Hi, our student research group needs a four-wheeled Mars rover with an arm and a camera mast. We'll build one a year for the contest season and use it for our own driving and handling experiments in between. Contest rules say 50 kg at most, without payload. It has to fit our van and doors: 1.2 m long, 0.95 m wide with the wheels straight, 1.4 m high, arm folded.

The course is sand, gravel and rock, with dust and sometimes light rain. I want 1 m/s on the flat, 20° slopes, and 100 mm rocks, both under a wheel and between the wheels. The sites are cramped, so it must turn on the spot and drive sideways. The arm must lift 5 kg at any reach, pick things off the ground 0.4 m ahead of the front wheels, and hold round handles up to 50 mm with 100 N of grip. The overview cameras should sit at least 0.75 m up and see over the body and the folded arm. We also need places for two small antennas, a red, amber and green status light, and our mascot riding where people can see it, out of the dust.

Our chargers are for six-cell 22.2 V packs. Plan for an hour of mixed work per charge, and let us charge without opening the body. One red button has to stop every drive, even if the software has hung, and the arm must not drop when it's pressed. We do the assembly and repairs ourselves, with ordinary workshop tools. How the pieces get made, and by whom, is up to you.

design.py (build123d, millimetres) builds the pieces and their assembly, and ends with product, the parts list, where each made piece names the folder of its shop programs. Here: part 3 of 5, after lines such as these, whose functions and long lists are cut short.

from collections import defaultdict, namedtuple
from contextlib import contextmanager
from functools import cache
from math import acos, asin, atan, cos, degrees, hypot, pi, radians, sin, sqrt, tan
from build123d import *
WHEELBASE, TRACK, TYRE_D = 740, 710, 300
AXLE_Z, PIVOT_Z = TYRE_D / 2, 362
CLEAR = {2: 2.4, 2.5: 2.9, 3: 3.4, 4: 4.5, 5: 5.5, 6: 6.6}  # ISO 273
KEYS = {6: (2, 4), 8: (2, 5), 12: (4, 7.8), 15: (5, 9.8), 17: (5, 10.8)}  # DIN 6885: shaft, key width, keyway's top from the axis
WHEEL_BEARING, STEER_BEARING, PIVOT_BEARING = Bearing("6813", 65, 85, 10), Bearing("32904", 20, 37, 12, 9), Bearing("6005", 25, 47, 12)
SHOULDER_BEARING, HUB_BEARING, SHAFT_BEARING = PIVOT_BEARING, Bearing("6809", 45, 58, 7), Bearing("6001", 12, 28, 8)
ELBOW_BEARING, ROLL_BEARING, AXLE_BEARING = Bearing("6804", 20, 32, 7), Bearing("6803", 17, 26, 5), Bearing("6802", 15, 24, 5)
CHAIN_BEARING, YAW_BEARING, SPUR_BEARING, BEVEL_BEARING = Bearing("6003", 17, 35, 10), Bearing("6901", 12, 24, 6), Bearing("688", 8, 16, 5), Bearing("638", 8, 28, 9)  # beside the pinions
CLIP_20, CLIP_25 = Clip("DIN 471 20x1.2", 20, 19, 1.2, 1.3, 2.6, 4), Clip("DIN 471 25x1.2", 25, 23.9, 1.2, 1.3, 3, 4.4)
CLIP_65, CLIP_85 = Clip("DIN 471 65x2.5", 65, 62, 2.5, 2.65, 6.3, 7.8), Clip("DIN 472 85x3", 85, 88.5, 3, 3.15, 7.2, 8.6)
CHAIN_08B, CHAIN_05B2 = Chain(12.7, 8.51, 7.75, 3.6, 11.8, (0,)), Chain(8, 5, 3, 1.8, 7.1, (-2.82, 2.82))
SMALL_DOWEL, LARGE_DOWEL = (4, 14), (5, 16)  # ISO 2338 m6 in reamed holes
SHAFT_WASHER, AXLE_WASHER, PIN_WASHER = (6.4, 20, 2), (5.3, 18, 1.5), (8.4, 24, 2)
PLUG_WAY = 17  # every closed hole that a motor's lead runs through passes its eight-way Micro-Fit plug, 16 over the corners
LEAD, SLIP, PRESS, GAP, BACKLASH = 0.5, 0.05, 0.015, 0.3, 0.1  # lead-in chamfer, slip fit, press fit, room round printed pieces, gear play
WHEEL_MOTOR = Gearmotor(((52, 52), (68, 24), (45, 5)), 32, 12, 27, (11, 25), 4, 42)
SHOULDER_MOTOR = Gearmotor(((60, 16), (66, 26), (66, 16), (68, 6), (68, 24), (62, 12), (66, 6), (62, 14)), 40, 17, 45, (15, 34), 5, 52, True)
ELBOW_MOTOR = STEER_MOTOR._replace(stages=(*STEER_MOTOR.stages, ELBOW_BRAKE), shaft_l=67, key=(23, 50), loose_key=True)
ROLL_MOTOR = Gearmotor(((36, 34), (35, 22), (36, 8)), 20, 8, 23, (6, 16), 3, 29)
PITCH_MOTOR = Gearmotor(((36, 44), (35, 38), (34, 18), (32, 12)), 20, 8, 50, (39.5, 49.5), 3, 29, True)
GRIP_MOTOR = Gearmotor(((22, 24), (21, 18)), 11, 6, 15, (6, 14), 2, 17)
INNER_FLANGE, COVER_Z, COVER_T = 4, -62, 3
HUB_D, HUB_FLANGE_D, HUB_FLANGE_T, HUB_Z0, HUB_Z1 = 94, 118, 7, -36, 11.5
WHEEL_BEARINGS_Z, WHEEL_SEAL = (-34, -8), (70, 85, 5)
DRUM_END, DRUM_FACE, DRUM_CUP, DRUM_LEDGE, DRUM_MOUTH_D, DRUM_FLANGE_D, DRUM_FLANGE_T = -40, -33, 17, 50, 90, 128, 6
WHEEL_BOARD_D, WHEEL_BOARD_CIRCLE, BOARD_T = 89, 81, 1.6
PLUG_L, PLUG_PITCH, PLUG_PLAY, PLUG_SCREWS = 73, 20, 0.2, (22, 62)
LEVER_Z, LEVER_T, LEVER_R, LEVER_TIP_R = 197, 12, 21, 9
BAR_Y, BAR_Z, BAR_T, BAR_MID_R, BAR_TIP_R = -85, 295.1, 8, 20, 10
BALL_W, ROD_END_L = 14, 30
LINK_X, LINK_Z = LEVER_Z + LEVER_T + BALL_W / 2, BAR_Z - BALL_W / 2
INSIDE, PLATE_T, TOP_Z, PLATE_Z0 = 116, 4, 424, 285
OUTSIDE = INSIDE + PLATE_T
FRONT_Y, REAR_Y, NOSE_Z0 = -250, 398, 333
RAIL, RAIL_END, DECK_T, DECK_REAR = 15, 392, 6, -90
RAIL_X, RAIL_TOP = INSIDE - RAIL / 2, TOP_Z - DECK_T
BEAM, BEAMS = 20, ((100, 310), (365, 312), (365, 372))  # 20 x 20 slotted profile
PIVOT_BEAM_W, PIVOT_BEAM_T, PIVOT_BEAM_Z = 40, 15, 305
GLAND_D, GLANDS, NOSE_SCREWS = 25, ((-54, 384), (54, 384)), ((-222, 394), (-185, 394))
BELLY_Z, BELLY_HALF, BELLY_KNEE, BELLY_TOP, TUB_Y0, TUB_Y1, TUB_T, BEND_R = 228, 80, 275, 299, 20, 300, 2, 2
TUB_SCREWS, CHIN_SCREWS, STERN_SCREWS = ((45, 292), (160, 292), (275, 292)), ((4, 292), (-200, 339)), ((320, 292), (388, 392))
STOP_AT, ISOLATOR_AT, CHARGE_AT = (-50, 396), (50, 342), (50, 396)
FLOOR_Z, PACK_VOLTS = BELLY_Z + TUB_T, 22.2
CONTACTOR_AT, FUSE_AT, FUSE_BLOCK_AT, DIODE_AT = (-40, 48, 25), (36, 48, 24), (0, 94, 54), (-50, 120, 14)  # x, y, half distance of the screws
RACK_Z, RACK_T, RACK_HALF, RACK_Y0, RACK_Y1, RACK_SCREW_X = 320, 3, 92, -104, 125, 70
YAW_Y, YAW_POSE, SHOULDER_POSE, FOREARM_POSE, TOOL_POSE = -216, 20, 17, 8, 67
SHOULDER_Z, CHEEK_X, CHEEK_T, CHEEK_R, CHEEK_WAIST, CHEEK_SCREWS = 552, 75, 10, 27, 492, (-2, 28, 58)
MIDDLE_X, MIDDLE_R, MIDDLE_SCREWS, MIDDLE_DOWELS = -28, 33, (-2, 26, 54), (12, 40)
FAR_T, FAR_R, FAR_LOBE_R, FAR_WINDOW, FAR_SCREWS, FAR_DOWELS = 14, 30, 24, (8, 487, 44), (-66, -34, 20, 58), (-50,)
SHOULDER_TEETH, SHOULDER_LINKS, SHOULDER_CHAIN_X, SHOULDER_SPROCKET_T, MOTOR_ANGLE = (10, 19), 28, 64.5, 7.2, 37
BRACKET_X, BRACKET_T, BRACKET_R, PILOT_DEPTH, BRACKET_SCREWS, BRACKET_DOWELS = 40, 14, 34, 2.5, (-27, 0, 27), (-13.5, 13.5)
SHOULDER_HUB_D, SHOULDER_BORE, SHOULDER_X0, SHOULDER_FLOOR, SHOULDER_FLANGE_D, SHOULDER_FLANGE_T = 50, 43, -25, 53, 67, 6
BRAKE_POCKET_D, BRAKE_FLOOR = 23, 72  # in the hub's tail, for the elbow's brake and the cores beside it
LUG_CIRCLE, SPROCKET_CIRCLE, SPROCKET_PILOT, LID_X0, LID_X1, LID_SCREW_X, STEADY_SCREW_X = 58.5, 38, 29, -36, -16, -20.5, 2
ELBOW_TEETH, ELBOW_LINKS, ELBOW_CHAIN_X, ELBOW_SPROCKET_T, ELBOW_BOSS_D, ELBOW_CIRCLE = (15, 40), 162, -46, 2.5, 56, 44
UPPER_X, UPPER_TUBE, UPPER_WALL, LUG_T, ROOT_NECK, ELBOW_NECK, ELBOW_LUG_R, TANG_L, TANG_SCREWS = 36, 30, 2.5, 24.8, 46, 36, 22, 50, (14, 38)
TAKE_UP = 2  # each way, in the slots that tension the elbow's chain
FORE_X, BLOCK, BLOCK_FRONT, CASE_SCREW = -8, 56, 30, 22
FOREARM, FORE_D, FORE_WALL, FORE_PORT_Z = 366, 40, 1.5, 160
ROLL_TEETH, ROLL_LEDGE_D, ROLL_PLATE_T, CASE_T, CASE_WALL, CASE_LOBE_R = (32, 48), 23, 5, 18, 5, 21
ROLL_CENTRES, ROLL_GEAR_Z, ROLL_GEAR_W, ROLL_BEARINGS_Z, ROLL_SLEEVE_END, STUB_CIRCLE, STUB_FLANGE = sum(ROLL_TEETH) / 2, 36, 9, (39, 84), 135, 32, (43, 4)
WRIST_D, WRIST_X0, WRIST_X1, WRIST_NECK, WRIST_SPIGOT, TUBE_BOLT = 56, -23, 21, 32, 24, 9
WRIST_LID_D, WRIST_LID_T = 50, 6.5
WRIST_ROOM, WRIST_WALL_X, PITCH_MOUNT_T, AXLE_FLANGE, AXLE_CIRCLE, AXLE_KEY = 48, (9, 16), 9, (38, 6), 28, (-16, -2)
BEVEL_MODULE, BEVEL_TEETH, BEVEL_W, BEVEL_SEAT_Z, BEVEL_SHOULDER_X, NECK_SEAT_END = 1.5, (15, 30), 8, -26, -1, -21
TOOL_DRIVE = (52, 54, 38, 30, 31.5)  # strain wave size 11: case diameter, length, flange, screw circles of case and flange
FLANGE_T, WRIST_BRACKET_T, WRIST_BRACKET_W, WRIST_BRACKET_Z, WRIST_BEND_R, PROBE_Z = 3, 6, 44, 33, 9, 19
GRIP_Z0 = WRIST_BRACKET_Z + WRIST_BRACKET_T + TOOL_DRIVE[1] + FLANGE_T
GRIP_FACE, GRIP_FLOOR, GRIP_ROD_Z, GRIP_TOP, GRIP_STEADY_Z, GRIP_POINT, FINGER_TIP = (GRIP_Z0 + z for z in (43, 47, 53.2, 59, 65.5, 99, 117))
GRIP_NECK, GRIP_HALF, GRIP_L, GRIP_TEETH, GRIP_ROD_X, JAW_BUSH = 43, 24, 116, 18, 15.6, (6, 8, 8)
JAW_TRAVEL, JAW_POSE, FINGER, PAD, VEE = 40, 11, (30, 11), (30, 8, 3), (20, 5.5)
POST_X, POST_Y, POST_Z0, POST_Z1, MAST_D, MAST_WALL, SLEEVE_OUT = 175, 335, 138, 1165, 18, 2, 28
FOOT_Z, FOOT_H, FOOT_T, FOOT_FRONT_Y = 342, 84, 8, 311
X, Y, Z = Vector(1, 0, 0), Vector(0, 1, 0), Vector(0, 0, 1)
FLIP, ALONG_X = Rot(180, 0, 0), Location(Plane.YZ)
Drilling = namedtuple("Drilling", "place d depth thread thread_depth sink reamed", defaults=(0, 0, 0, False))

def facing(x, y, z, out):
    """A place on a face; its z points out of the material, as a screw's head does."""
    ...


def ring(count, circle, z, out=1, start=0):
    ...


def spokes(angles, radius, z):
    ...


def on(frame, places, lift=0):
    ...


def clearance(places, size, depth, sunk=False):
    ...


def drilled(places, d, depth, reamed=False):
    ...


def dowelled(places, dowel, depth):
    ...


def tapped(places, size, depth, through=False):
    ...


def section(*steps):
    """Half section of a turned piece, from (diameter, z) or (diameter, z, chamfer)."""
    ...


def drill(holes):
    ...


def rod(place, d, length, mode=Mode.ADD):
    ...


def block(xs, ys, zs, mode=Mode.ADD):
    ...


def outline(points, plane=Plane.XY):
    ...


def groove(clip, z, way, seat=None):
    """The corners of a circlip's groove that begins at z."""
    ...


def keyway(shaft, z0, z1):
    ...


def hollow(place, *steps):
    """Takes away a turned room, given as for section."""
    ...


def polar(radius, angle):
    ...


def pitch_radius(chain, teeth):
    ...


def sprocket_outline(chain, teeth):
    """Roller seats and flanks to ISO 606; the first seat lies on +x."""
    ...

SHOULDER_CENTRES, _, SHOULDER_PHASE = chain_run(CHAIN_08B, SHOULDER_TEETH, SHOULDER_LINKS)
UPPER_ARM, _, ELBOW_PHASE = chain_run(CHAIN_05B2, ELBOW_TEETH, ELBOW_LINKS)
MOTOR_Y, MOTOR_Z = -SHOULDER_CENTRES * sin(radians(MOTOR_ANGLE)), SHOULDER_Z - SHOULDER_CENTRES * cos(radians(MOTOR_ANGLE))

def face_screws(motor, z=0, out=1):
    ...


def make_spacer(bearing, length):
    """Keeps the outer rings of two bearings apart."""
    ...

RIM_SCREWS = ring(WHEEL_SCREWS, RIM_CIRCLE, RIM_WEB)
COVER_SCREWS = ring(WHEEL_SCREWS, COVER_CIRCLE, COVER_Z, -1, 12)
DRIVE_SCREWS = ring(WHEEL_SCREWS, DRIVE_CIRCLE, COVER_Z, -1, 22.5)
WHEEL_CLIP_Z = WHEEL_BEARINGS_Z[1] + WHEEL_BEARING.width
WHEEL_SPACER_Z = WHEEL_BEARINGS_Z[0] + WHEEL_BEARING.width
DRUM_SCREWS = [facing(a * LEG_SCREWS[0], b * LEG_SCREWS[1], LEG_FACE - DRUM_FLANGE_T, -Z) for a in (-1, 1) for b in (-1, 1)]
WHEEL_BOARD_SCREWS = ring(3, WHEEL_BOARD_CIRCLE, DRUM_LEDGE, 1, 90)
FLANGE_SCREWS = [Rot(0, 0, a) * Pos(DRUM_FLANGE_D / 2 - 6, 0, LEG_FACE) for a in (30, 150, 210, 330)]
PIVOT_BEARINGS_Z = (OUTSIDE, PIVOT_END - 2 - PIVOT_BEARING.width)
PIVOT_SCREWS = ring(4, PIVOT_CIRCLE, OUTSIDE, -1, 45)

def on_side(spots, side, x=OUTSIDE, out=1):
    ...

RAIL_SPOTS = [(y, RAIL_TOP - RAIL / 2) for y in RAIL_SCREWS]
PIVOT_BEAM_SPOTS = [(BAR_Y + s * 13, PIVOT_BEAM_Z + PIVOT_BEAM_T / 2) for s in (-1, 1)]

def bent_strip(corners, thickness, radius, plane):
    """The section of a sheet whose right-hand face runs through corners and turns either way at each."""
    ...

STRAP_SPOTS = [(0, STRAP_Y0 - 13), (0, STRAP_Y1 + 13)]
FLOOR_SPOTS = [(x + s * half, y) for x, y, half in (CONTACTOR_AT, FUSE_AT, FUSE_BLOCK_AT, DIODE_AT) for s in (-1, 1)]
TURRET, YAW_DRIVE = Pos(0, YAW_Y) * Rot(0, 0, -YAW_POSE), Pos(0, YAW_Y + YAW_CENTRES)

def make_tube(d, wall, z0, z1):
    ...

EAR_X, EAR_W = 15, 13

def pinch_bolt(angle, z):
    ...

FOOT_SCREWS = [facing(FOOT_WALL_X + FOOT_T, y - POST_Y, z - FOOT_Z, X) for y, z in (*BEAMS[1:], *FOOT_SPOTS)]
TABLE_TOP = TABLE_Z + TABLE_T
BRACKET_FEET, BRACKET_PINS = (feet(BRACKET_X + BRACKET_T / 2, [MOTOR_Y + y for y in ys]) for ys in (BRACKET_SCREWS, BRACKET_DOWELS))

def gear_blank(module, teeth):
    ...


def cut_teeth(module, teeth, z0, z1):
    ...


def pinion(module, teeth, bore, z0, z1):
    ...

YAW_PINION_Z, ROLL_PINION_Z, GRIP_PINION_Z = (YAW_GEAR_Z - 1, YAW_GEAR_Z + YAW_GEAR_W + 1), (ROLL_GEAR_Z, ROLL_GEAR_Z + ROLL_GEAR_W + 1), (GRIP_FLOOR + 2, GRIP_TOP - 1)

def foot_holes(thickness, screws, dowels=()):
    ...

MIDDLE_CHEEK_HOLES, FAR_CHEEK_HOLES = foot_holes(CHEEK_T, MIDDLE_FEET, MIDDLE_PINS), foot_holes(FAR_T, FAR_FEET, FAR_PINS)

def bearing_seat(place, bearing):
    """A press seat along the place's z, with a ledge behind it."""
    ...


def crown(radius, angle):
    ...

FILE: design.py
@cache
def make_far_cheek():
    """Carries both ends of the shoulder's chain: its two seats are bored at the chain's centres, so nothing needs tensioning."""
    lobe = lambda angle: Vector(MOTOR_Y, MOTOR_Z) + polar(FAR_LOBE_R, radians(angle))
    with BuildPart() as plate:
        with BuildSketch() as side:
            with BuildLine():
                top, nose = ThreePointArc(*(crown(FAR_R, a) for a in (147, 90, 20))), ThreePointArc(*map(lobe, (180, 165, 147)))
                Polyline(top @ 1, (46, CHEEK_WAIST), (70, TABLE_TOP + 12), (70, TABLE_TOP), (MOTOR_Y - FAR_LOBE_R, TABLE_TOP), nose @ 0)
                Line(nose @ 1, top @ 0)
            make_face()
            fillet([v for v in side.vertices() if round(v.Y) == CHEEK_WAIST], 20)
            with Locations(FAR_WINDOW[:2]):
                Circle(FAR_WINDOW[2] / 2, mode=Mode.SUBTRACT)
        extrude(amount=FAR_T)
        bearing_seat(Pos(0, SHOULDER_Z), SHOULDER_BEARING)
        bearing_seat(Pos(MOTOR_Y, MOTOR_Z), CHAIN_BEARING)
        drill(FAR_CHEEK_HOLES)
    return plate.part


BRACKET_HOLES = (foot_holes(BRACKET_T, BRACKET_FEET, BRACKET_PINS)
                 + clearance(on(Pos(MOTOR_Y, MOTOR_Z), face_screws(SHOULDER_MOTOR, BRACKET_T)), SHOULDER_MOTOR.screw, BRACKET_T, True))


@cache
def make_motor_bracket():
    """Holds the gearhead and, in line with it, the pinion's inner bearing."""
    with BuildPart() as bracket:
        with BuildSketch():
            with Locations((MOTOR_Y, MOTOR_Z)):
                Circle(BRACKET_R)
                Rectangle(2 * BRACKET_R, MOTOR_Z - TABLE_TOP, align=(Align.CENTER, Align.MAX))
        extrude(amount=BRACKET_T)
        rod(Pos(MOTOR_Y, MOTOR_Z), SHOULDER_MOTOR.pilot, PILOT_DEPTH, Mode.SUBTRACT)
        bearing_seat(Pos(MOTOR_Y, MOTOR_Z, PILOT_DEPTH), CHAIN_BEARING)
        drill(BRACKET_HOLES)
    return bracket.part


@cache
def make_drive_sprocket(chain, teeth, shaft, hub):
    """A bought sprocket with a keyed bore; hub is its half section beside the teeth."""
    with BuildPart() as sprocket:
        for row in chain.rows:
            extrude(Pos(0, 0, row) * sprocket_outline(chain, teeth), amount=0.45 * chain.inner, both=True)
        revolve(section((0, hub[0][1]), *hub, (0, hub[-1][1])), Axis.Z)
        rod(Pos(0, 0, hub[0][1]), shaft, hub[-1][1] - hub[0][1], Mode.SUBTRACT)
        keyway(shaft, hub[0][1], hub[-1][1])
    return sprocket.part


SHOULDER_SHAFT_END = BRACKET_X + SHOULDER_MOTOR.shaft_l


def make_shoulder_pinion():
    near, far = BRACKET_X + PILOT_DEPTH + CHAIN_BEARING.width - SHOULDER_CHAIN_X, CHEEK_X - SHOULDER_CHAIN_X
    return make_drive_sprocket(CHAIN_08B, SHOULDER_TEETH[0], SHOULDER_MOTOR.shaft, ((21, near), (21, near + 1), (26, near + 1), (26, far - 1), (21, far - 1), (21, far)))


def make_elbow_pinion():
    near, far = -CHEEK_X - ELBOW_CHAIN_X, LID_X0 - ELBOW_CHAIN_X
    return make_drive_sprocket(CHAIN_05B2, ELBOW_TEETH[0], ELBOW_MOTOR.shaft, ((17, near), (17, near + 2), (29, near + 2), (29, 6), (17, 6), (17, far)))


# The upper arm's frame has z along the shoulder axis and x toward the elbow.
CHAIN_HEADING = 90 - MOTOR_ANGLE
SPROCKET_HOLES = (clearance(ring(6, SPROCKET_CIRCLE, SHOULDER_SPROCKET_T, 1, 30), 4, SHOULDER_SPROCKET_T)
                  + dowelled(ring(6, SPROCKET_CIRCLE, SHOULDER_SPROCKET_T), SMALL_DOWEL, SHOULDER_SPROCKET_T))


@cache
def make_shoulder_sprocket_blank():
    tip = 2 * round(pitch_radius(CHAIN_08B, SHOULDER_TEETH[1]) + 4)
    with BuildPart() as blank:
        revolve(section((SPROCKET_PILOT, 0, LEAD), (tip, 0, 2), (tip, SHOULDER_SPROCKET_T, 2), (SPROCKET_PILOT, SHOULDER_SPROCKET_T, LEAD)), Axis.Z)
    return blank.part


@cache
def make_shoulder_sprocket():
    teeth = Rot(0, 0, CHAIN_HEADING + SHOULDER_PHASE[1] - SHOULDER_POSE) * sprocket_outline(CHAIN_08B, SHOULDER_TEETH[1])
    with BuildPart() as sprocket:
        add(make_shoulder_sprocket_blank())
        extrude(teeth, amount=20, both=True, mode=Mode.INTERSECT)
        drill(SPROCKET_HOLES)
    return sprocket.part


# ======== Arm: upper arm ========

SPROCKET_SEAT, LUG_X0, LUG_X1 = SHOULDER_CHAIN_X - SHOULDER_SPROCKET_T / 2, UPPER_X - LUG_T / 2, UPPER_X + LUG_T / 2
SPROCKET_SCREWS, SPROCKET_PINS = (ring(6, SPROCKET_CIRCLE, SPROCKET_SEAT, 1, start) for start in (30, 0))  # dowels carry the torque, and screws hold the faces together
LUG_PINS = ring(6, LUG_CIRCLE, LUG_X1 + SHOULDER_FLANGE_T)
LID_SCREWS, STEADY_SCREWS = (spokes(range(0, 360, 90), SHOULDER_HUB_D / 2, x) for x in (LID_SCREW_X, STEADY_SCREW_X))  # the second row steadies the gearhead
SHOULDER_HUB_HOLES = (tapped(SPROCKET_SCREWS, 4, SPROCKET_SEAT - SHOULDER_FLOOR, True) + dowelled(SPROCKET_PINS, SMALL_DOWEL, SPROCKET_SEAT - SHOULDER_FLOOR)
                      + tapped(ring(6, LUG_CIRCLE, LUG_X1 + SHOULDER_FLANGE_T, 1, 30), 4, SHOULDER_FLANGE_T, True) + dowelled(LUG_PINS, SMALL_DOWEL, SHOULDER_FLANGE_T)
                      + clearance(LID_SCREWS, 4, 4) + tapped(STEADY_SCREWS, 4, 4, True))
SHOULDER_CLIP_X = CHEEK_X + SHOULDER_BEARING.width


@cache
def make_shoulder_hub():
    barrel, flange, seat = SHOULDER_HUB_D - SLIP, LUG_X1 + SHOULDER_FLANGE_T, SHOULDER_BEARING.bore
    with BuildPart() as hub:
        revolve(section((SHOULDER_BORE, SHOULDER_X0, LEAD), (barrel, SHOULDER_X0, LEAD), (barrel, LUG_X1), (SHOULDER_FLANGE_D, LUG_X1, LEAD), (SHOULDER_FLANGE_D, flange, LEAD),
                        (SHOULDER_HUB_D, flange), (SHOULDER_HUB_D, SPROCKET_SEAT, LEAD), (SPROCKET_PILOT, SPROCKET_SEAT), (SPROCKET_PILOT, CHEEK_X, 0.3), (seat, CHEEK_X),
                        *groove(CLIP_25, SHOULDER_CLIP_X, 1), (seat, SHOULDER_CLIP_X + 4, LEAD), (PLUG_WAY, SHOULDER_CLIP_X + 4, 1), (PLUG_WAY, BRAKE_FLOOR),
                        (BRAKE_POCKET_D, BRAKE_FLOOR), (BRAKE_POCKET_D, SHOULDER_FLOOR), (SHOULDER_BORE, SHOULDER_FLOOR)), Axis.Z)
        drill(SHOULDER_HUB_HOLES)
    return hub.part


LID_HOLES = (clearance(face_screws(ELBOW_MOTOR, LID_X0, -1), ELBOW_MOTOR.screw, LID_X1 - LID_X0)
             + tapped(spokes(range(0, 360, 90), SHOULDER_BORE / 2, LID_SCREW_X), 4, (SHOULDER_BORE - 20) / 2, True))


@cache
def make_hub_lid():
    seat, floor = SHAFT_BEARING.outside - PRESS, LID_X0 + SHAFT_BEARING.width
    with BuildPart() as lid:
        revolve(section((seat, LID_X0, LEAD), (HUB_BEARING.bore, LID_X0, LEAD), (HUB_BEARING.bore, MIDDLE_X), (HUB_BEARING.bore + 3, MIDDLE_X), (HUB_BEARING.bore + 3, MIDDLE_X + 1),
                        (SHOULDER_HUB_D, MIDDLE_X + 1), (SHOULDER_HUB_D, SHOULDER_X0), (SHOULDER_BORE - SLIP, SHOULDER_X0), (SHOULDER_BORE - SLIP, LID_X1, LEAD),
                        (ELBOW_MOTOR.pilot, LID_X1, LEAD), (ELBOW_MOTOR.pilot, LID_X1 - 2.5), (20, LID_X1 - 2.5), (20, floor), (seat, floor)), Axis.Z)
        drill(LID_HOLES)
    return lid.part


def lug(radius, neck, bore):
    """A ring with a neck and a tang along +x that fits the upper arm's tube."""
    with BuildSketch() as side:
        Circle(radius)
        Rectangle(neck + TANG_L, LUG_T, align=(Align.MIN, Align.CENTER))
        fillet([v for v in side.vertices() if abs(hypot(v.X, v.Y) - radius) < 0.01 and abs(abs(v.Y) - LUG_T / 2) < 0.01], 12)
        chamfer(side.vertices().group_by(Axis.X)[-1], 1)
        Circle(bore / 2, mode=Mode.SUBTRACT)
    extrude(side.sketch, amount=LUG_T)


def tang_holes(neck):
    return tapped([facing(neck + x, LUG_T / 2, LUG_T / 2, Y) for x in TANG_SCREWS], 5, LUG_T, True)


LUG_SCREWS = ring(6, LUG_CIRCLE, 0, -1, 30)
ROOT_LUG_HOLES = clearance(LUG_SCREWS, 4, LUG_T) + dowelled(ring(6, LUG_CIRCLE, LUG_T), SMALL_DOWEL, SMALL_DOWEL[1] - SHOULDER_FLANGE_T) + tang_holes(ROOT_NECK)
ELBOW_LUG_HOLES = drilled([Pos(0, 0, LUG_T)], ELBOW_BEARING.bore, LUG_T + 2, True) + tang_holes(ELBOW_NECK)


@cache
def make_root_lug():
    with BuildPart() as root:
        lug(SHOULDER_FLANGE_D / 2, ROOT_NECK, SHOULDER_HUB_D)
        chamfer(root.faces().sort_by(Axis.Z)[-1].inner_wires()[0].edges(), LEAD)
        drill(ROOT_LUG_HOLES)
    return root.part


@cache
def make_elbow_lug():
    with BuildPart() as end:
        lug(ELBOW_LUG_R, ELBOW_NECK, 10)
        drill(ELBOW_LUG_HOLES)
    return end.part


TUBE_X0, TUBE_X1 = ROOT_NECK, round(UPPER_ARM - ELBOW_NECK, 1)
UPPER_SLOTS_X = [UPPER_ARM - ELBOW_NECK - t for t in TANG_SCREWS]
ROOT_SCREWS, SLOT_SCREWS = ([facing(x, s * UPPER_TUBE / 2, 0, Y * s) for s in (1, -1) for x in xs] for xs in ([TUBE_X0 + t for t in TANG_SCREWS], UPPER_SLOTS_X))
UPPER_TUBE_HOLES = clearance(ROOT_SCREWS, 5, UPPER_WALL)


@cache
def make_upper_arm():
    with BuildPart() as tube:
        with BuildSketch(Plane.YZ.offset(TUBE_X0)):
            Rectangle(UPPER_TUBE, UPPER_TUBE)
            Rectangle(UPPER_TUBE - 2 * UPPER_WALL, UPPER_TUBE - 2 * UPPER_WALL, mode=Mode.SUBTRACT)
        extrude(amount=TUBE_X1 - TUBE_X0)
        drill(UPPER_TUBE_HOLES)
        with BuildSketch(Plane.XZ):  # the elbow lug slides to tension its chain
            with Locations(*((x, 0) for x in UPPER_SLOTS_X)):
                SlotCenterToCenter(2 * TAKE_UP, CLEAR[5])
        extrude(amount=UPPER_TUBE, both=True, mode=Mode.SUBTRACT)
    return tube.part


BLOCK_X0, BLOCK_X1 = FORE_X - BLOCK / 2, FORE_X + BLOCK / 2
ELBOW_BEARINGS_X = (BLOCK_X0, BLOCK_X1 - 2 - ELBOW_BEARING.width)


@cache
def make_elbow_pin():
    seat = ELBOW_BEARING.bore
    with BuildPart() as pin:
        revolve(section((0, BLOCK_X0 - 4), (seat, BLOCK_X0 - 4, LEAD), *groove(CLIP_20, BLOCK_X0, -1)[::-1], (seat, BLOCK_X1 - 2), (23.5, BLOCK_X1 - 2), (23.5, LUG_X0),
                        (seat + 0.06, LUG_X0), (seat + 0.06, LUG_X1, 1), (0, LUG_X1)), Axis.Z)
    return pin.part


def make_elbow_spacer():
    return make_spacer(ELBOW_BEARING, ELBOW_BEARINGS_X[1] - ELBOW_BEARINGS_X[0] - ELBOW_BEARING.width)


# ======== Arm: forearm. Its frame has z along the tube, x along the elbow axis, and y up. ========

ELBOW_RING_BORE = 29.5  # clears the circlip's lugs
ELBOW_ROWS = [(ELBOW_CHAIN_X + row - ELBOW_SPROCKET_T / 2, ELBOW_CHAIN_X + row + ELBOW_SPROCKET_T / 2) for row in CHAIN_05B2.rows]
ELBOW_SPROCKET_SCREWS = ring(4, ELBOW_CIRCLE, ELBOW_ROWS[0][0], -1, 45)
ELBOW_SPROCKET_HOLES = (clearance(ELBOW_SPROCKET_SCREWS, 4, BLOCK_X0 - ELBOW_ROWS[0][0])
                        + dowelled(ring(2, ELBOW_CIRCLE, ELBOW_ROWS[0][0], -1, 90), LARGE_DOWEL, BLOCK_X0 - ELBOW_ROWS[0][0]))


@cache
def make_elbow_sprocket_blank():
    (a, b), (c, d), tip, shroud = *ELBOW_ROWS, 2 * round(pitch_radius(CHAIN_05B2, ELBOW_TEETH[1]) + 3), 92
    with BuildPart() as blank:
        revolve(section((ELBOW_RING_BORE, a, LEAD), (tip, a), (tip, b), (shroud, b), (shroud, c), (tip, c), (tip, d), (ELBOW_BOSS_D, d), (ELBOW_BOSS_D, BLOCK_X0, LEAD),
                        (ELBOW_RING_BORE, BLOCK_X0, LEAD)), Axis.Z)
    return blank.part


@cache
def make_elbow_sprocket():
    teeth = Rot(0, 0, ELBOW_PHASE[1] + SHOULDER_POSE - FOREARM_POSE) * sprocket_outline(CHAIN_05B2, ELBOW_TEETH[1])
    with BuildPart() as sprocket:
        add(make_elbow_sprocket_blank())
        extrude(Pos(0, 0, ELBOW_CHAIN_X) * teeth, amount=20, both=True, mode=Mode.INTERSECT)
        drill(ELBOW_SPROCKET_HOLES)
    return sprocket.part


CASE_SPOTS = [(a * CASE_SCREW, b * CASE_SCREW) for a in (-1, 1) for b in (-1, 1)]
STUB_SCREWS = ring(4, STUB_CIRCLE, BLOCK_FRONT + STUB_FLANGE[1], 1, 45)
BLOCK_HOLES = (tapped(on(ALONG_X, ring(4, ELBOW_CIRCLE, -BLOCK / 2, -1, 45)), 4, 12) + tapped([Pos(x, y, BLOCK_FRONT) for x, y in CASE_SPOTS], 4, 9)
               + tapped(ring(4, STUB_CIRCLE, BLOCK_FRONT, 1, 45), 4, 10) + dowelled(on(ALONG_X, ring(2, ELBOW_CIRCLE, -BLOCK / 2, -1)), LARGE_DOWEL, LARGE_DOWEL[1] / 2))


@cache
def make_elbow_block():
    seat, half = ELBOW_BEARING.outside - PRESS, BLOCK / 2
    with BuildPart() as elbow:
        with BuildSketch(Plane.YZ):
            Circle(half)
            Rectangle(BLOCK, BLOCK_FRONT, align=(Align.CENTER, Align.MIN))
        extrude(amount=half, both=True)
        bore = section((0, -half), (seat + 2 * LEAD, -half), (seat, LEAD - half), (seat, half - 2), (ELBOW_RING_BORE, half - 2), (ELBOW_RING_BORE, half), (0, half))
        add(ALONG_X * Solid.revolve(bore, 360, Axis.Z), mode=Mode.SUBTRACT)
        drill(BLOCK_HOLES)
    return elbow.part


STUB_END = ROLL_BEARINGS_Z[1] + ROLL_BEARING.width
STUB_HOLES = clearance(STUB_SCREWS, 4, STUB_FLANGE[1], True) + tapped([Pos(0, 0, STUB_END)], 6, 12)  # a screw and washer keep the forearm on

@cache
def make_roll_stub():
    seat, flange = ROLL_BEARING.bore, BLOCK_FRONT + STUB_FLANGE[1]
    with BuildPart() as stub:
        revolve(section((0, BLOCK_FRONT), (STUB_FLANGE[0], BLOCK_FRONT, LEAD), (STUB_FLANGE[0], flange), (19.5, flange), (19.5, ROLL_BEARINGS_Z[0]), (seat, ROLL_BEARINGS_Z[0]),
                        (seat, STUB_END, LEAD), (0, STUB_END)), Axis.Z)
        drill(STUB_HOLES)
    return stub.part


FORE_BORE, FORE_Z0, FORE_Z1 = FORE_D - 2 * FORE_WALL, ROLL_GEAR_Z + ROLL_GEAR_W, FOREARM - WRIST_NECK
PITCH_FACE = -WRIST_NECK - WRIST_SPIGOT - PITCH_MOUNT_T
FORE_BOLTS = spokes((90, 270), FORE_D / 2, ROLL_SLEEVE_END - TUBE_BOLT)
SPIGOT_SCREWS, MOUNT_SCREWS = (spokes(range(0, 360, 90), FORE_D / 2, z) for z in (-WRIST_NECK - WRIST_SPIGOT / 2, PITCH_FACE + PITCH_MOUNT_T / 2))  # from the pitch axis
ROLL_GEAR_HOLES = tapped([facing(0, -FORE_BORE / 2, ROLL_SLEEVE_END - TUBE_BOLT, -Y)], 5, FORE_BORE, True)
FORE_PORT = facing(0, -FORE_D / 2, FORE_PORT_Z, -Y)
FOREARM_HOLES = clearance(FORE_BOLTS, 5, FORE_WALL + 0.5) + clearance(on(Pos(0, 0, FOREARM), SPIGOT_SCREWS + MOUNT_SCREWS), 4, FORE_WALL + 0.5) + drilled([FORE_PORT], PLUG_WAY, 4.5)


@cache
def make_roll_gear():
    """Its bearings go in from either end, against the ledge between them."""
    seat, tip, ledge = ROLL_BEARING.outside - PRESS, gear_blank(1, ROLL_TEETH[1]), (ROLL_BEARINGS_Z[0] + ROLL_BEARING.width, ROLL_BEARINGS_Z[1])
    with BuildPart() as gear:
        revolve(section((seat, ROLL_GEAR_Z, LEAD), (tip, ROLL_GEAR_Z), (tip, FORE_Z0), (FORE_BORE - PLUG_PLAY, FORE_Z0), (FORE_BORE - PLUG_PLAY, ROLL_SLEEVE_END, 1),
                        (ROLL_BEARING.outside + 0.4, ROLL_SLEEVE_END, LEAD), (ROLL_BEARING.outside + 0.4, STUB_END + 1), (seat, STUB_END), (seat, ledge[1]), (ROLL_LEDGE_D, ledge[1]), (ROLL_LEDGE_D, ledge[0]), (seat, ledge[0])), Axis.Z)
        cut_teeth(1, ROLL_TEETH[1], ROLL_GEAR_Z, FORE_Z0)
        drill(ROLL_GEAR_HOLES)
    return gear.part


@cache
def make_roll_pinion():
    with BuildPart() as gear:
        pinion(1, ROLL_TEETH[0], ROLL_MOTOR.shaft, *ROLL_PINION_Z)
    return gear.part


def case_outline():
    with BuildSketch() as flat:
        RectangleRounded(BLOCK, BLOCK, 5)
        with Locations((0, ROLL_CENTRES)):
            Circle(CASE_LOBE_R)
        fillet([v for v in flat.vertices() if abs(v.Y - BLOCK / 2) < 0.01 and abs(v.X) < CASE_LOBE_R], 3.5)
    return flat.sketch


CASE_Z0 = BLOCK_FRONT + ROLL_PLATE_T
CASE_Z1 = CASE_Z0 + CASE_T
CASE_ROOMS = ((0, gear_blank(1, ROLL_TEETH[1]) + 2, FORE_D + 1), (ROLL_CENTRES, gear_blank(1, ROLL_TEETH[0]) + 4, ROLL_MOTOR.pilot))  # y, room, bore
ROLL_MOTOR_SCREWS = on(Pos(0, ROLL_CENTRES), face_screws(ROLL_MOTOR, CASE_Z1 - CASE_WALL, -1))
CASE_HOLES = clearance([Pos(x, y, CASE_Z1) for x, y in CASE_SPOTS], 4, CASE_T) + clearance(ROLL_MOTOR_SCREWS, ROLL_MOTOR.screw, CASE_WALL)
ROLL_PLATE_HOLES = drilled([Pos(0, ROLL_CENTRES, ROLL_PLATE_T)], SPUR_BEARING.outside - 0.01, ROLL_PLATE_T + 2, True)  # an undersize reamer gives the press fit


@cache
def make_roll_plate():
    """Shuts the case, and holds the pinion's outer bearing."""
    with BuildPart() as plate:
        with BuildSketch():
            add(case_outline())
            Circle(STUB_FLANGE[0] / 2 + 0.15, mode=Mode.SUBTRACT)
            with Locations(*CASE_SPOTS):
                Circle(CLEAR[4] / 2, mode=Mode.SUBTRACT)
        extrude(amount=ROLL_PLATE_T)
        drill(ROLL_PLATE_HOLES)
    return plate.part


@cache
def make_roll_case():
    with BuildPart() as case:
        extrude(Pos(0, 0, CASE_Z0) * case_outline(), amount=CASE_T)
        for y, room, bore in CASE_ROOMS:
            rod(Pos(0, y, CASE_Z0), room, CASE_T - CASE_WALL, Mode.SUBTRACT)
            rod(Pos(0, y, CASE_Z0), bore, CASE_T, Mode.SUBTRACT)
        drill(CASE_HOLES)
    return case.part


@cache
def make_forearm():
    with BuildPart() as tube:
        add(make_tube(FORE_D, FORE_WALL, FORE_Z0, FORE_Z1))
        drill(FOREARM_HOLES)
    return tube.part


# ======== Arm: wrist and gripper. The tool's frame has its origin on the pitch axis and z along the tool. ========

BRACKET_FACE = WRIST_WALL_X[1] + 1 + AXLE_FLANGE[1]


def actuator_threads(drive, flange):
    return tapped(ring(4, drive[4], drive[1] + FLANGE_T, 1, 45) if flange else ring(4, drive[3], 0, -1, 45), 3, 7)


@cache
def make_actuator(drive, flange):
    """A strain wave actuator: its back is at z = 0, its output flange on top."""
    d, length, flange_d = drive[:3]
    with BuildPart() as part:
        if flange:
            rod(Pos(0, 0, length - 9), flange_d, 9 + FLANGE_T)
        else:
            revolve(section((0, 0), (d, 0, LEAD), (d, length, 0.3), (flange_d + 0.1, length), (flange_d + 0.1, length - 9.05), (0, length - 9.05)), Axis.Z)
        drill(actuator_threads(drive, flange))
    return part.part


WRIST_LID_SCREWS = spokes(range(45, 360, 90), WRIST_D / 2, WRIST_X0 + WRIST_LID_T / 2)
AXLE_BEARINGS_X = (WRIST_X0, WRIST_WALL_X[1] - ROLL_BEARING.width)


@cache
def make_wrist_housing():
    """A bevel gear case; the pitch motor lies behind it in the forearm."""
    (inner, outer), seat, neck, end = WRIST_WALL_X, ROLL_BEARING.outside + SLIP, BEVEL_BEARING.outside + SLIP, -WRIST_NECK - WRIST_SPIGOT
    with BuildPart() as housing:
        rod(facing(WRIST_X0, 0, 0, X), WRIST_D, WRIST_X1 - WRIST_X0)
        rod(FLIP, FORE_D, WRIST_NECK)
        revolve(section((0, -WRIST_NECK), (FORE_BORE - GAP, -WRIST_NECK), (FORE_BORE - GAP, end, 1), (0, end)), Axis.Z)
        hollow(ALONG_X, (WRIST_LID_D, WRIST_X0), (WRIST_LID_D, WRIST_X0 + WRIST_LID_T), (WRIST_ROOM, WRIST_X0 + WRIST_LID_T), (WRIST_ROOM, inner), (seat - 4, inner),
               (seat - 4, AXLE_BEARINGS_X[1]), (seat, AXLE_BEARINGS_X[1]), (seat, outer, LEAD), (AXLE_FLANGE[0] + 2, outer), (AXLE_FLANGE[0] + 2, WRIST_X1))
        hollow(Pos(), (neck + 2 * LEAD, end), (neck, end + LEAD), (neck, NECK_SEAT_END), (20, -14))
        for place in on(ALONG_X, WRIST_LID_SCREWS):
            rod(place * FLIP, CLEAR[3], 3.5, Mode.SUBTRACT)
        for place in SPIGOT_SCREWS:
            rod(place * FLIP, 5, 8, Mode.SUBTRACT)
    return housing.part


WRIST_LID_HOLES = tapped(on(Pos(), WRIST_LID_SCREWS, (WRIST_LID_D - WRIST_D) / 2), 3, 8)


@cache
def make_wrist_lid():
    seat, floor, back = AXLE_BEARING.outside - PRESS, WRIST_X0 + AXLE_BEARING.width, WRIST_X0 + WRIST_LID_T
    with BuildPart() as lid:
        revolve(section((seat, WRIST_X0, 0.3), (WRIST_LID_D - 2 * SLIP, WRIST_X0, LEAD), (WRIST_LID_D - 2 * SLIP, back, 0.3), (21.5, back), (21.5, floor), (seat, floor)), Axis.Z)
        drill(WRIST_LID_HOLES)
    return lid.part


AXLE_HOLES = tapped(ring(4, AXLE_CIRCLE, BRACKET_FACE, 1, 45), 4, AXLE_FLANGE[1], True) + tapped([Pos(0, 0, WRIST_X0) * FLIP], 5, 10)


@cache
def make_axle_key():
    (width, top), (start, end) = KEYS[AXLE_BEARING.bore], AXLE_KEY
    with BuildPart() as key:
        with BuildSketch(Plane.YZ.offset(top - 0.3)):
            with Locations((0, (start + end) / 2)):
                SlotOverall(end - start, width, rotation=90)
        extrude(amount=-width)
    return key.part


@cache
def make_wrist_axle():
    small, large, (flange, thick), shoulder = AXLE_BEARING.bore, ROLL_BEARING.bore, AXLE_FLANGE, WRIST_WALL_X[1]
    with BuildPart() as axle:
        revolve(section((0, WRIST_X0), (small, WRIST_X0, LEAD), (small, BEVEL_SHOULDER_X), (large, BEVEL_SHOULDER_X, 0.3), (large, shoulder), (large + 2.5, shoulder),
                        (large + 2.5, BRACKET_FACE - thick), (flange, BRACKET_FACE - thick, LEAD), (flange, BRACKET_FACE, LEAD), (0, BRACKET_FACE)), Axis.Z)
        add(make_axle_key(), mode=Mode.SUBTRACT)
        drill(AXLE_HOLES)
    return axle.part


def bevel_gear(teeth, mate, bore, front, back):  # the flanks are drawn in facets
    """Straight teeth of 20 degrees below an apex at the origin; front and back are the hub's half sections."""
    cone, length, pressure = atan(teeth / mate), BEVEL_MODULE * hypot(teeth, mate) / 2, radians(20)
    pitch, toe = length * tan(cone), 1 - BEVEL_W / length
    heel = lambda p: Vector(length * sin(cone) + (p.X - pitch) * cos(cone), p.Y, (p.X - pitch) * sin(cone) - length * cos(cone))
    half = lambda r: (pi * BEVEL_MODULE / 2 - BACKLASH) / (2 * pitch) + tan(pressure) - pressure - tan(a := acos(min(pitch * cos(pressure) / r, 1))) + a
    radii = [pitch + k * BEVEL_MODULE for k in (-1.5, -0.5, 0, 0.5, 1)]
    profile = [heel(polar(r, s * half(r))) for s in (1, -1) for r in radii[::s]]
    tooth = Solid.make_loft([Wire.make_polygon([p * f for p in profile]) for f in (1, toe)], True)
    small, large = ((2 * p.X, p.Z) for p in (heel(polar(pitch - 1.25 * BEVEL_MODULE, 0)) * f for f in (toe - 0.01, 1.01)))
    steps = [*front, (front[-1][0], small[1])] if front else []
    steps += [small, large, (large[0], large[1] - 1.5), (back[0][0], large[1] - 1.5), *back]
    revolve(section((bore + SLIP / 2, steps[0][1]), *steps, (bore + SLIP / 2, steps[-1][1])), Axis.Z)
    add([Rot(0, 0, 360 * k / teeth) * tooth for k in range(teeth)])
    keyway(bore, steps[-1][1], 0)


@cache
def make_bevel_pinion():
    with BuildPart() as gear:
        bevel_gear(*BEVEL_TEETH, PITCH_MOTOR.shaft, (), ((13, BEVEL_SEAT_Z),))
    return gear.part


@cache
def make_bevel_wheel():
    seat = WRIST_X0 + AXLE_BEARING.width
    with BuildPart() as gear:
        bevel_gear(*BEVEL_TEETH[::-1], AXLE_BEARING.bore, ((25, BEVEL_SHOULDER_X),), ((25, seat + 2), (17.6, seat + 2), (17.6, seat)))
    return gear.part


PITCH_MOTOR_SCREWS = face_screws(PITCH_MOTOR, PITCH_FACE + PITCH_MOUNT_T)
PITCH_MOUNT_HOLES = clearance(PITCH_MOTOR_SCREWS, PITCH_MOTOR.screw, PITCH_MOUNT_T, True) + tapped(on(Pos(), MOUNT_SCREWS, -FORE_WALL), 4, (FORE_BORE - PITCH_MOTOR.pilot) / 2, True)


@cache
def make_pitch_mount():
    top = PITCH_FACE + PITCH_MOUNT_T
    with BuildPart() as mount:
        revolve(section((PITCH_MOTOR.pilot, PITCH_FACE, 0.3), (FORE_BORE - PLUG_PLAY, PITCH_FACE, LEAD), (FORE_BORE - PLUG_PLAY, top), (PITCH_MOTOR.pilot, top)), Axis.Z)
        drill(PITCH_MOUNT_HOLES)
    return mount.part


def make_pitch_spacer():
    return make_spacer(BEVEL_BEARING, BEVEL_SEAT_Z - BEVEL_BEARING.width - PITCH_FACE - PITCH_MOUNT_T)


WRIST_OUT = BRACKET_FACE + WRIST_BRACKET_T
WRIST_BRACKET_SECTION = ((WRIST_OUT, -20), (WRIST_OUT, WRIST_BRACKET_Z + WRIST_BRACKET_T), (-20, WRIST_BRACKET_Z + WRIST_BRACKET_T))
PITCH_SCREWS = on(ALONG_X, ring(4, AXLE_CIRCLE, WRIST_OUT, 1, 45))
TOOL_SCREWS = ring(4, TOOL_DRIVE[3], WRIST_BRACKET_Z, -1, 45)
PROBE = facing(WRIST_OUT, 0, PROBE_Z, X)
WRIST_BRACKET_HOLES = clearance(PITCH_SCREWS, 4, WRIST_BRACKET_T) + clearance(TOOL_SCREWS, 3, WRIST_BRACKET_T) + tapped([PROBE], 6, WRIST_BRACKET_T, True)


@cache
def make_wrist_bracket():
    with BuildPart() as bracket:
        extrude(bent_strip(WRIST_BRACKET_SECTION, WRIST_BRACKET_T, WRIST_BEND_R, Plane.XZ), amount=WRIST_BRACKET_W / 2, both=True)
        drill(WRIST_BRACKET_HOLES)
    return bracket.part


GRIP_SCREWS = ring(4, TOOL_DRIVE[4], GRIP_Z0 + 5, 1, 45)
GRIP_MOTOR_SCREWS = [Rot(0, 0, 45) * p for p in face_screws(GRIP_MOTOR, GRIP_FLOOR - 2.1)]
GRIP_RODS = [facing(x, -GRIP_L / 2, z, Y) for x, z in ((GRIP_ROD_X, GRIP_ROD_Z), (0, GRIP_STEADY_Z), (-GRIP_ROD_X, GRIP_ROD_Z))]  # each jaw runs on its own rod and the middle one
RACK_BACK, GRIP_END = GRIP_HALF - 3, GRIP_L / 2 - 4


@cache
def make_gripper_body():
    with BuildPart() as body:
        rod(Pos(0, 0, GRIP_Z0), GRIP_NECK, GRIP_FACE - GRIP_Z0)
        with BuildSketch(Plane.XY.offset(GRIP_FACE - 2)):
            RectangleRounded(2 * GRIP_HALF, GRIP_L, 3)
        extrude(amount=GRIP_TOP - GRIP_FACE + 2)
        extrude(outline([(-14, GRIP_TOP), (14, GRIP_TOP), (4, GRIP_STEADY_Z + 6), (-4, GRIP_STEADY_Z + 6)], Plane.XZ), amount=GRIP_L / 2, both=True)
        block((-RACK_BACK - LEAD, RACK_BACK + LEAD), (-GRIP_END, GRIP_END), (GRIP_FLOOR, FINGER_TIP), Mode.SUBTRACT)
        rod(Pos(0, 0, GRIP_Z0), GRIP_MOTOR.stages[0][0] + GAP, GRIP_FACE - GRIP_Z0, Mode.SUBTRACT)
        rod(Pos(0, 0, GRIP_Z0), GRIP_MOTOR.pilot + 0.2, GRIP_TOP, Mode.SUBTRACT)
        block((-3, 3), (-GRIP_HALF, 0), (GRIP_Z0, GRIP_Z0 + 10), Mode.SUBTRACT)  # the motor's lead is laid in here
        for places, size, well in ((GRIP_SCREWS, 3, 6.2), (GRIP_MOTOR_SCREWS, 2, 4.2)):
            for place in places:
                rod(place * FLIP, CLEAR[size], 5, Mode.SUBTRACT)
                rod(place, well, 60, Mode.SUBTRACT)
        for place in GRIP_RODS:
            rod(place, JAW_BUSH[0] + 0.1, GRIP_L, Mode.SUBTRACT)
    return body.part


RACK_LINE, JAW_BACK, JAW_TAIL = GRIP_TEETH / 2, PAD[2] + FINGER[1], -JAW_TRAVEL - 7.5
RACK_GAPS = [-JAW_POSE % pi - k * pi for k in range(16)]
JAW_HOLES = [Drilling(place * Pos(0, 0, GRIP_L / 2 + JAW_BACK), JAW_BUSH[1], depth + 2, reamed=True) for place, depth in zip(GRIP_RODS, (JAW_BACK - JAW_TAIL, FINGER[1]))]
JAW_BUSHES = [*(hole.place for hole in JAW_HOLES), facing(GRIP_ROD_X, JAW_TAIL, GRIP_ROD_Z, -Y)]


@cache
def make_jaw():
    """Drawn shut: the rack lies on +x, the finger closes toward -y, and a vee across it seats a round handle."""
    foot, root, half, (mouth, depth) = GRIP_FLOOR + LEAD, RACK_LINE + 1.25, FINGER[0] / 2, VEE
    with BuildPart() as jaw:
        block((RACK_LINE - 1, root), (JAW_TAIL, RACK_GAPS[0]), (foot, GRIP_TOP))
        for y in RACK_GAPS:
            gap = [(RACK_LINE + d, y + s * (pi / 4 + BACKLASH / 2 - d * tan(radians(20)))) for d, s in ((-1.1, -1), (1.25, -1), (1.25, 1), (-1.1, 1))]
            extrude(outline(gap, Plane.XY.offset(foot)), amount=GRIP_TOP - foot, dir=Z, mode=Mode.SUBTRACT)
        block((root, RACK_BACK), (JAW_TAIL, PAD[2]), (foot, GRIP_TOP))
        with BuildSketch(Plane.XZ.offset(-JAW_BACK)) as finger:
            Polygon((root, foot), (RACK_BACK, foot), (RACK_BACK, GRIP_TOP + 8), (half, GRIP_TOP + 18), (half, FINGER_TIP), (-half, FINGER_TIP), (-half, GRIP_TOP + 18),
                    (-6, GRIP_TOP + 1), (root, GRIP_TOP + 1), align=None)
            fillet([finger.vertices().sort_by_distance(p)[0] for p in ((root, GRIP_TOP + 1), (half, GRIP_TOP + 18))], 3.2)
        extrude(amount=FINGER[1])
        vee = [(PAD[2] + d, GRIP_POINT + s * (mouth / 2 - d)) for d, s in ((0, -1), (depth, -1), (depth, 1), (0, 1))]
        extrude(outline(vee, Plane.YZ), amount=half, both=True, mode=Mode.SUBTRACT)
        drill(JAW_HOLES)
    return jaw.part


@cache
def make_jaw_pad():
    with BuildPart() as pad:
        with BuildSketch():
            RectangleRounded(*PAD[:2], 1)
        extrude(amount=PAD[2])
    return pad.part


@cache
def make_grip_pinion():
    with BuildPart() as gear:
        pinion(1, GRIP_TEETH, GRIP_MOTOR.shaft, *GRIP_PINION_Z)
    return gear.part


# ======== Where each copy goes, on which body, and in what order ========

PLACES, BODIES, JOINS, STEPS, STANDARD = defaultdict(list), defaultdict(list, frame=[]), [], [[]], {}
NORMS = {"cap": "ISO4762", "button": "ISO7380", "sunk": "ISO10642", "set": "ISO4026"}


def listed(vector):
    return [round(v, 3) for v in Vector(vector)]


def point(frame, x=0, y=0, z=0):
    return (frame * Pos(x, y, z)).position


def way(frame, direction=Z):
    return point(frame, *direction) - frame.position


def copy(name, body, place):
    PLACES[name].append(place)
    BODIES[body].append(f"{name}-{len(PLACES[name])}")
    return BODIES[body][-1]


def put(copies, come=None, travel=60, **how):
    STEPS[-1].append({"put": copies, **({"from": listed(come), "travel": travel} if come else {}), **how})


def fit(name, body, place=Pos(), come=None, travel=60, join=None, **how):
    """One copy, brought in from come, in its own frame; join is (copy, kind)."""
    made = copy(name, body, place)
    put([made], come and way(place, come), travel, **how)
    if join:
        JOINS.append([made, *join])
    return made


def fit_all(name, body, places, travel=30, join=None, then=None):
    """Small parts that come along their own z; those that come the same way share a step."""
    batches = defaultdict(list)
    for place in places:
        batches[tuple(listed(way(place)))].append(made := copy(name, body, place))
        if join:
            JOINS.append([made, *join])
    for come, copies in batches.items():
        put(copies, Vector(come), travel, **({"path": [listed(Vector(come) * travel), listed(then)]} if then else {}))


def screws(kind, d, length, body, places, well=0, then=None, join=None):
    """Every screw that goes into metal and has no lock nut is set with medium thread locker."""
    name = f"{kind.capitalize()} screw {'M' * (kind != 'tapping')}{d}x{length}"
    STANDARD[name] = {"bought": f"{NORMS[kind]} M{d}x{length}" if kind in NORMS else f"TAPPING {d}x{length}"}
    fit_all(name, body, places, length + 6 + well, join, then)


def dowels(size, body, places, holder, well=0):
    """Where two or more join two pieces, their holes are reamed with the pieces screwed together. Each is driven in until its end lies at its place."""
    name = "Dowel {}x{}".format(*size)
    STANDARD[name] = {"bought": "ISO2338 {}x{}".format(*size)}
    fit_all(name, body, on(Pos(), places, -size[1]), size[1] + 6 + well, (holder, "press"))


def unit(fixed, moving, come=None, travel=60):
    """A bought unit of two parts, each (name, body, place)."""
    pair = [copy(*fixed), copy(*moving)]
    put(pair, come and way(fixed[2], come), travel)
    return pair


def bearing(kind, place, inner, outer, come, travel, seat=None, shaft=None, held="press"):
    """The outer ring is pressed or bonded into its seat; the inner ring sits size for size on its shaft."""
    rings = unit((f"Bearing {kind.name} inner", inner, place), (f"Bearing {kind.name} outer", outer, place), come, travel)
    JOINS.extend([race, other, how] for race, other, how in zip(rings, (shaft, seat), ("press", held)) if other)  # on a shaft it is a push fit, and the balls place the ring


def circlip(clip, body, place, come, holder, travel=20):
    fit(f"Circlip {clip.seat}", body, place, come, travel, (holder, "snap"))


def gearmotor(name, body, shaft_body, place, turn=0, travel=90):
    return unit((name, body, place), (f"{name} shaft", shaft_body, place * Rot(0, 0, turn)), -Z, travel)


def pinch(frame, angle, z, collar, post):
    screws("cap", 4, 20, "frame", [frame * pinch_bolt(angle, z)])
    fit_all("Lock nut M4", "frame", [frame * pinch_bolt(angle, z) * Pos(0, 0, -EAR_W) * FLIP], 12)
    JOINS.append([collar, post, "clamp"])


@contextmanager
def group(name, come=None, travel=60, path=None):
    """What is built on the bench first, and then brought in as one."""
    STEPS.append([])
    yield
    steps = STEPS.pop()
    STEPS[-1].append({"group": name, "steps": steps})
    put([f"@{name}"], come, travel, **({"path": [listed(move) for move in path]} if path else {}))


def mesh_turn(teeth, toward, large_turn=0):
    """The angle at which a pinion's teeth meet its gear's gaps."""
    return toward + 180 + 180 / teeth[0] + (toward - large_turn) * teeth[1] / teeth[0]


SIDES = {-1: "right", 1: "left"}
CORNERS = {(side, end): f"{'front' if end < 0 else 'rear'} {SIDES[side]}" for side in SIDES for end in (-1, 1)}
PIVOTS = {s: Location(Plane((0, 0, PIVOT_Z), x_dir=Y * s, z_dir=X * s)) for s in SIDES}
ROCKERS = {s: Pos(s * TRACK / 2, 0, PIVOT_Z) * Rot(0, 0, 90 - 90 * s) for s in SIDES}
ACROSS = TURRET * ALONG_X
UPPER = ACROSS * Pos(0, SHOULDER_Z) * Rot(0, 0, SHOULDER_POSE)
ELBOW = UPPER * Pos(UPPER_ARM, 0) * Rot(0, 0, FOREARM_POSE - SHOULDER_POSE)
FORE = ELBOW * Pos(0, 0, FORE_X) * Rot(0, -90, 0)
WRIST = FORE * Pos(0, 0, FOREARM)
TOOL = WRIST * Rot(TOOL_POSE - FOREARM_POSE, 0, 0)
SHOULDER_DRIVE = ACROSS * Pos(MOTOR_Y, MOTOR_Z)


def fit_frame():
    for side in SIDES:
        with group(f"{SIDES[side]} side", X * side, 40):
            fit("Side plate", "frame", ALONG_X * Pos(0, 0, INSIDE if side > 0 else -OUTSIDE))
            fit("Deck rail", "frame", Pos(side * RAIL_X, 0, RAIL_TOP - RAIL / 2), -X * side, 30)
            screws("button", 5, 16, "frame", on_side(RAIL_SPOTS, side))
            with group(f"{SIDES[side]} pivot", X * side, 30):
                pivot, rocker = PIVOTS[side], f"{SIDES[side]} rocker"
                housing = fit("Pivot housing", "frame", pivot)
                bearing(PIVOT_BEARING, pivot * Pos(0, 0, PIVOT_BEARINGS_Z[1]), rocker, "frame", -Z, 90, housing)
                fit("Pivot spacer", "frame", pivot * Pos(0, 0, OUTSIDE + PIVOT_BEARING.width), -Z, 80)
                bearing(PIVOT_BEARING, pivot * Pos(0, 0, OUTSIDE), rocker, "frame", -Z, 30, housing)
            screws("button", 5, 12, "frame", on(pivot, PIVOT_SCREWS, PLATE_T))
            fit_all("Gland", "frame", on_side(GLANDS, side))
            fit_all("Gland nut", "frame", on_side(GLANDS, side, INSIDE, -1), 15)
        if side < 0:
            fit("Pivot beam", "frame", Pos(0, BAR_Y, PIVOT_BEAM_Z), X, 30)
            with group("rack beam", X, 30):
                fit("Cross beam", "frame", Pos(0, *BEAMS[0]))
                for s in SIDES:
                    fit("Slot nut", "frame", Pos(s * RACK_SCREW_X, BEAMS[0][0], BEAMS[0][1] + BEAM / 2), X * s, 70)
            for spot in BEAMS[1:]:
                fit("Cross beam", "frame", Pos(0, *spot), X, 30)
    for side in SIDES:
        screws("button", 6, 16, "frame", on_side(PIVOT_BEAM_SPOTS, side))
        screws("button", 5, 16, "frame", on_side(BEAMS[:1], side))
        foot, flip = Pos(side * POST_X, POST_Y, FOOT_Z), lambda p: facing(side * p.position.X, p.position.Y, p.position.Z, X * side)
        fit(f"{SIDES[side].capitalize()} mast foot", "frame", foot, X * side, 30)
        screws("cap", 5, 25, "frame", on(foot, map(flip, FOOT_SCREWS[:2])))
        screws("cap", 4, 12, "frame", on(foot, map(flip, FOOT_SCREWS[2:])))
    with group("stern", Y, 120):
        fit("Stern", "frame")
        stop, isolator, charge = (facing(x, REAR_Y, z, Y) for x, z in (STOP_AT, ISOLATOR_AT, CHARGE_AT))
        for name, place in (("Stop button", stop), ("Charge socket", charge)):
            fit(name, "frame", place, Z)
            fit("Panel nut", "frame", place * Pos(0, 0, -3) * FLIP, Z)
        fit("Isolator", "frame", isolator, -Z)
        fit("Panel nut", "frame", isolator, Z)
    with group("belly", -Z, 90):
        tub = fit("Belly tub", "frame")
        fit_all("Clinch nut M4", "frame", [p for s in SIDES for p in on_side(TUB_SCREWS, s, INSIDE - TUB_T, -1)] + [facing(x, y, BELLY_Z, -Z) for x, y in STRAP_SPOTS + FLOOR_SPOTS], 10, (tub, "press"))
        for name, (x, y, _) in (("Contactor", CONTACTOR_AT), ("Return diode", DIODE_AT), ("Main fuse", FUSE_AT), ("Fuse block", FUSE_BLOCK_AT)):
            fit(name, "frame", Pos(x, y, FLOOR_Z), Z, 90)
        screws("button", 4, 8, "frame", [Pos(x, y, FLOOR_Z + 4) for x, y in FLOOR_SPOTS])
    for side in SIDES:
        screws("button", 4, 10, "frame", on_side(TUB_SCREWS, side))
        screws("tapping", 3.5, 13, "frame", on_side(STERN_SCREWS, side))


def fit_rockers():
    for side in SIDES:
        pivot, rocker = PIVOTS[side], f"{SIDES[side]} rocker"
        with group(rocker, X * side, 100):
            tube = fit("Rocker", rocker, ROCKERS[side])
            shaft = fit("Pivot shaft", rocker, pivot, -Z, 40, (tube, "weld"))  # through both walls: a TIG fillet inboard, a seam ground flush outboard
            fit("Lever", rocker, pivot * Pos(0, 0, LEVER_Z), -Z, 110)
            pin = facing(side * (LEVER_Z + LEVER_T / 2), -LEVER_R, PIVOT_Z, -Y)
            screws("cap", 6, 50, rocker, [pin])
            fit_all("Lock nut M6", rocker, [pin * Pos(0, 0, -2 * LEVER_R) * FLIP], 15)
        circlip(CLIP_25, rocker, pivot * Pos(0, 0, OUTSIDE - CLIP_25.thick), -Z, shaft)
    with group("differential", X, 360):
        bar = fit("Differential bar", "bar", Pos(0, BAR_Y, BAR_Z))
        fit("Bar bush", "bar", Pos(0, BAR_Y, BAR_Z), Z, 20, (bar, "press"))
    fit("Bar pin", "frame", Pos(0, BAR_Y), -Z, 40)
    top = Pos(0, BAR_Y, PIVOT_BEAM_Z + PIVOT_BEAM_T)
    fit("Pin washer", "frame", top, Z, 20)
    screws("button", 8, 16, "frame", [top * Pos(0, 0, PIN_WASHER[2])])
    for side in SIDES:
        rocker, link = f"{SIDES[side]} rocker", f"{SIDES[side]} link"
        eyes = Location(Plane((side * LINK_X, 0, LINK_Z), x_dir=-Y, z_dir=X * side)), Location(Plane((side * LINK_X, BAR_Y, LINK_Z), x_dir=Y, z_dir=-Z))
        with group(link, X * side, 40):
            fit("Link rod", link, facing(side * LINK_X, BAR_Y / 2 + 22.5, LINK_Z, Y))
            for eye, body in zip(eyes, (rocker, "bar")):
                fit("Thin nut M6", link, eye * facing(ROD_END_L, 0, 0, X), -Z, 25)
                unit(("Rod end", link, eye), ("Rod end ball", body, eye), -X, 25)
        screws("button", 6, 25, rocker, [eyes[0] * Pos(0, 0, BALL_W / 2)])
        screws("button", 6, 30, "bar", [eyes[1] * Pos(0, 0, BALL_W / 2)])
        fit_all("Lock nut M6", "bar", [Pos(side * LINK_X, BAR_Y, BAR_Z + BAR_T)], 15)
    with group("chin", -Z, 90):
        fit("Left chin", "frame", Pos(), X, 20, (fit("Right chin", "frame"), "glue"))
    for side in SIDES:
        screws("tapping", 3.5, 13, "frame", on_side(CHIN_SCREWS, side))


def fit_wheel(corner, axle, leg, wheel):
    with group(f"{corner} drum", way(axle, -Z), 20):
        drum = fit("Motor drum", leg, axle)
        gearmotor("Wheel gearmotor", leg, wheel, axle * Pos(0, 0, DRUM_FACE) * FLIP, travel=140)
        screws("cap", 4, 16, leg, on(axle, face_screws(WHEEL_MOTOR, DRUM_END, -1)))
        fit("Wheel board", leg, axle * Pos(0, 0, DRUM_LEDGE), Z, 30)
        screws("cap", 2.5, 6, leg, on(axle, WHEEL_BOARD_SCREWS, BOARD_T))
        screws("button", 3, 6, leg, on(axle, FLANGE_SCREWS))
    screws("cap", 5, 14, leg, on(axle, DRUM_SCREWS))
    with group(f"{corner} tyre", way(axle, -Z), 130):
        hub = fit("Wheel hub", wheel, axle)
        bearing(WHEEL_BEARING, axle * Pos(0, 0, WHEEL_BEARINGS_Z[0]), leg, wheel, Z, 60, hub)
        fit("Wheel spacer", wheel, axle * Pos(0, 0, WHEEL_SPACER_Z), Z, 50)
        fit("Drum spacer", leg, axle * Pos(0, 0, WHEEL_SPACER_Z), Z, 50)
        bearing(WHEEL_BEARING, axle * Pos(0, 0, WHEEL_BEARINGS_Z[1]), leg, wheel, Z, 30, hub)
        circlip(CLIP_85, wheel, axle * Pos(0, 0, WHEEL_CLIP_Z), Z, hub)
        fit("Wheel seal", wheel, axle * Pos(0, 0, HUB_Z1 - LEAD - WHEEL_SEAL[2]), Z, 15, (hub, "press"))
        fit("Outer rim", wheel, axle, Z, 90)
        with group(f"{corner} tube", way(axle), 120):
            fit("Tyre", wheel, axle)
            fit("Inner tube", wheel, axle, in_place="threaded")  # stuffed in flat, and pumped to 1 bar once the rim is shut
        fit("Inner rim", wheel, axle, Z, 70)
        screws("cap", 4, 12, wheel, on(axle, RIM_SCREWS))
    circlip(CLIP_65, leg, axle * Pos(0, 0, WHEEL_BEARINGS_Z[0] - CLIP_65.thick), -Z, drum, 40)
    fit("Drive hub", wheel, axle, -Z, 30)
    fit("Hub cover", wheel, axle * Pos(0, 0, COVER_Z - COVER_T), -Z, 20)
    screws("cap", 4, 12, wheel, on(axle, DRIVE_SCREWS, COVER_T))
    screws("cap", 3, 8, wheel, on(axle, COVER_SCREWS, COVER_T))
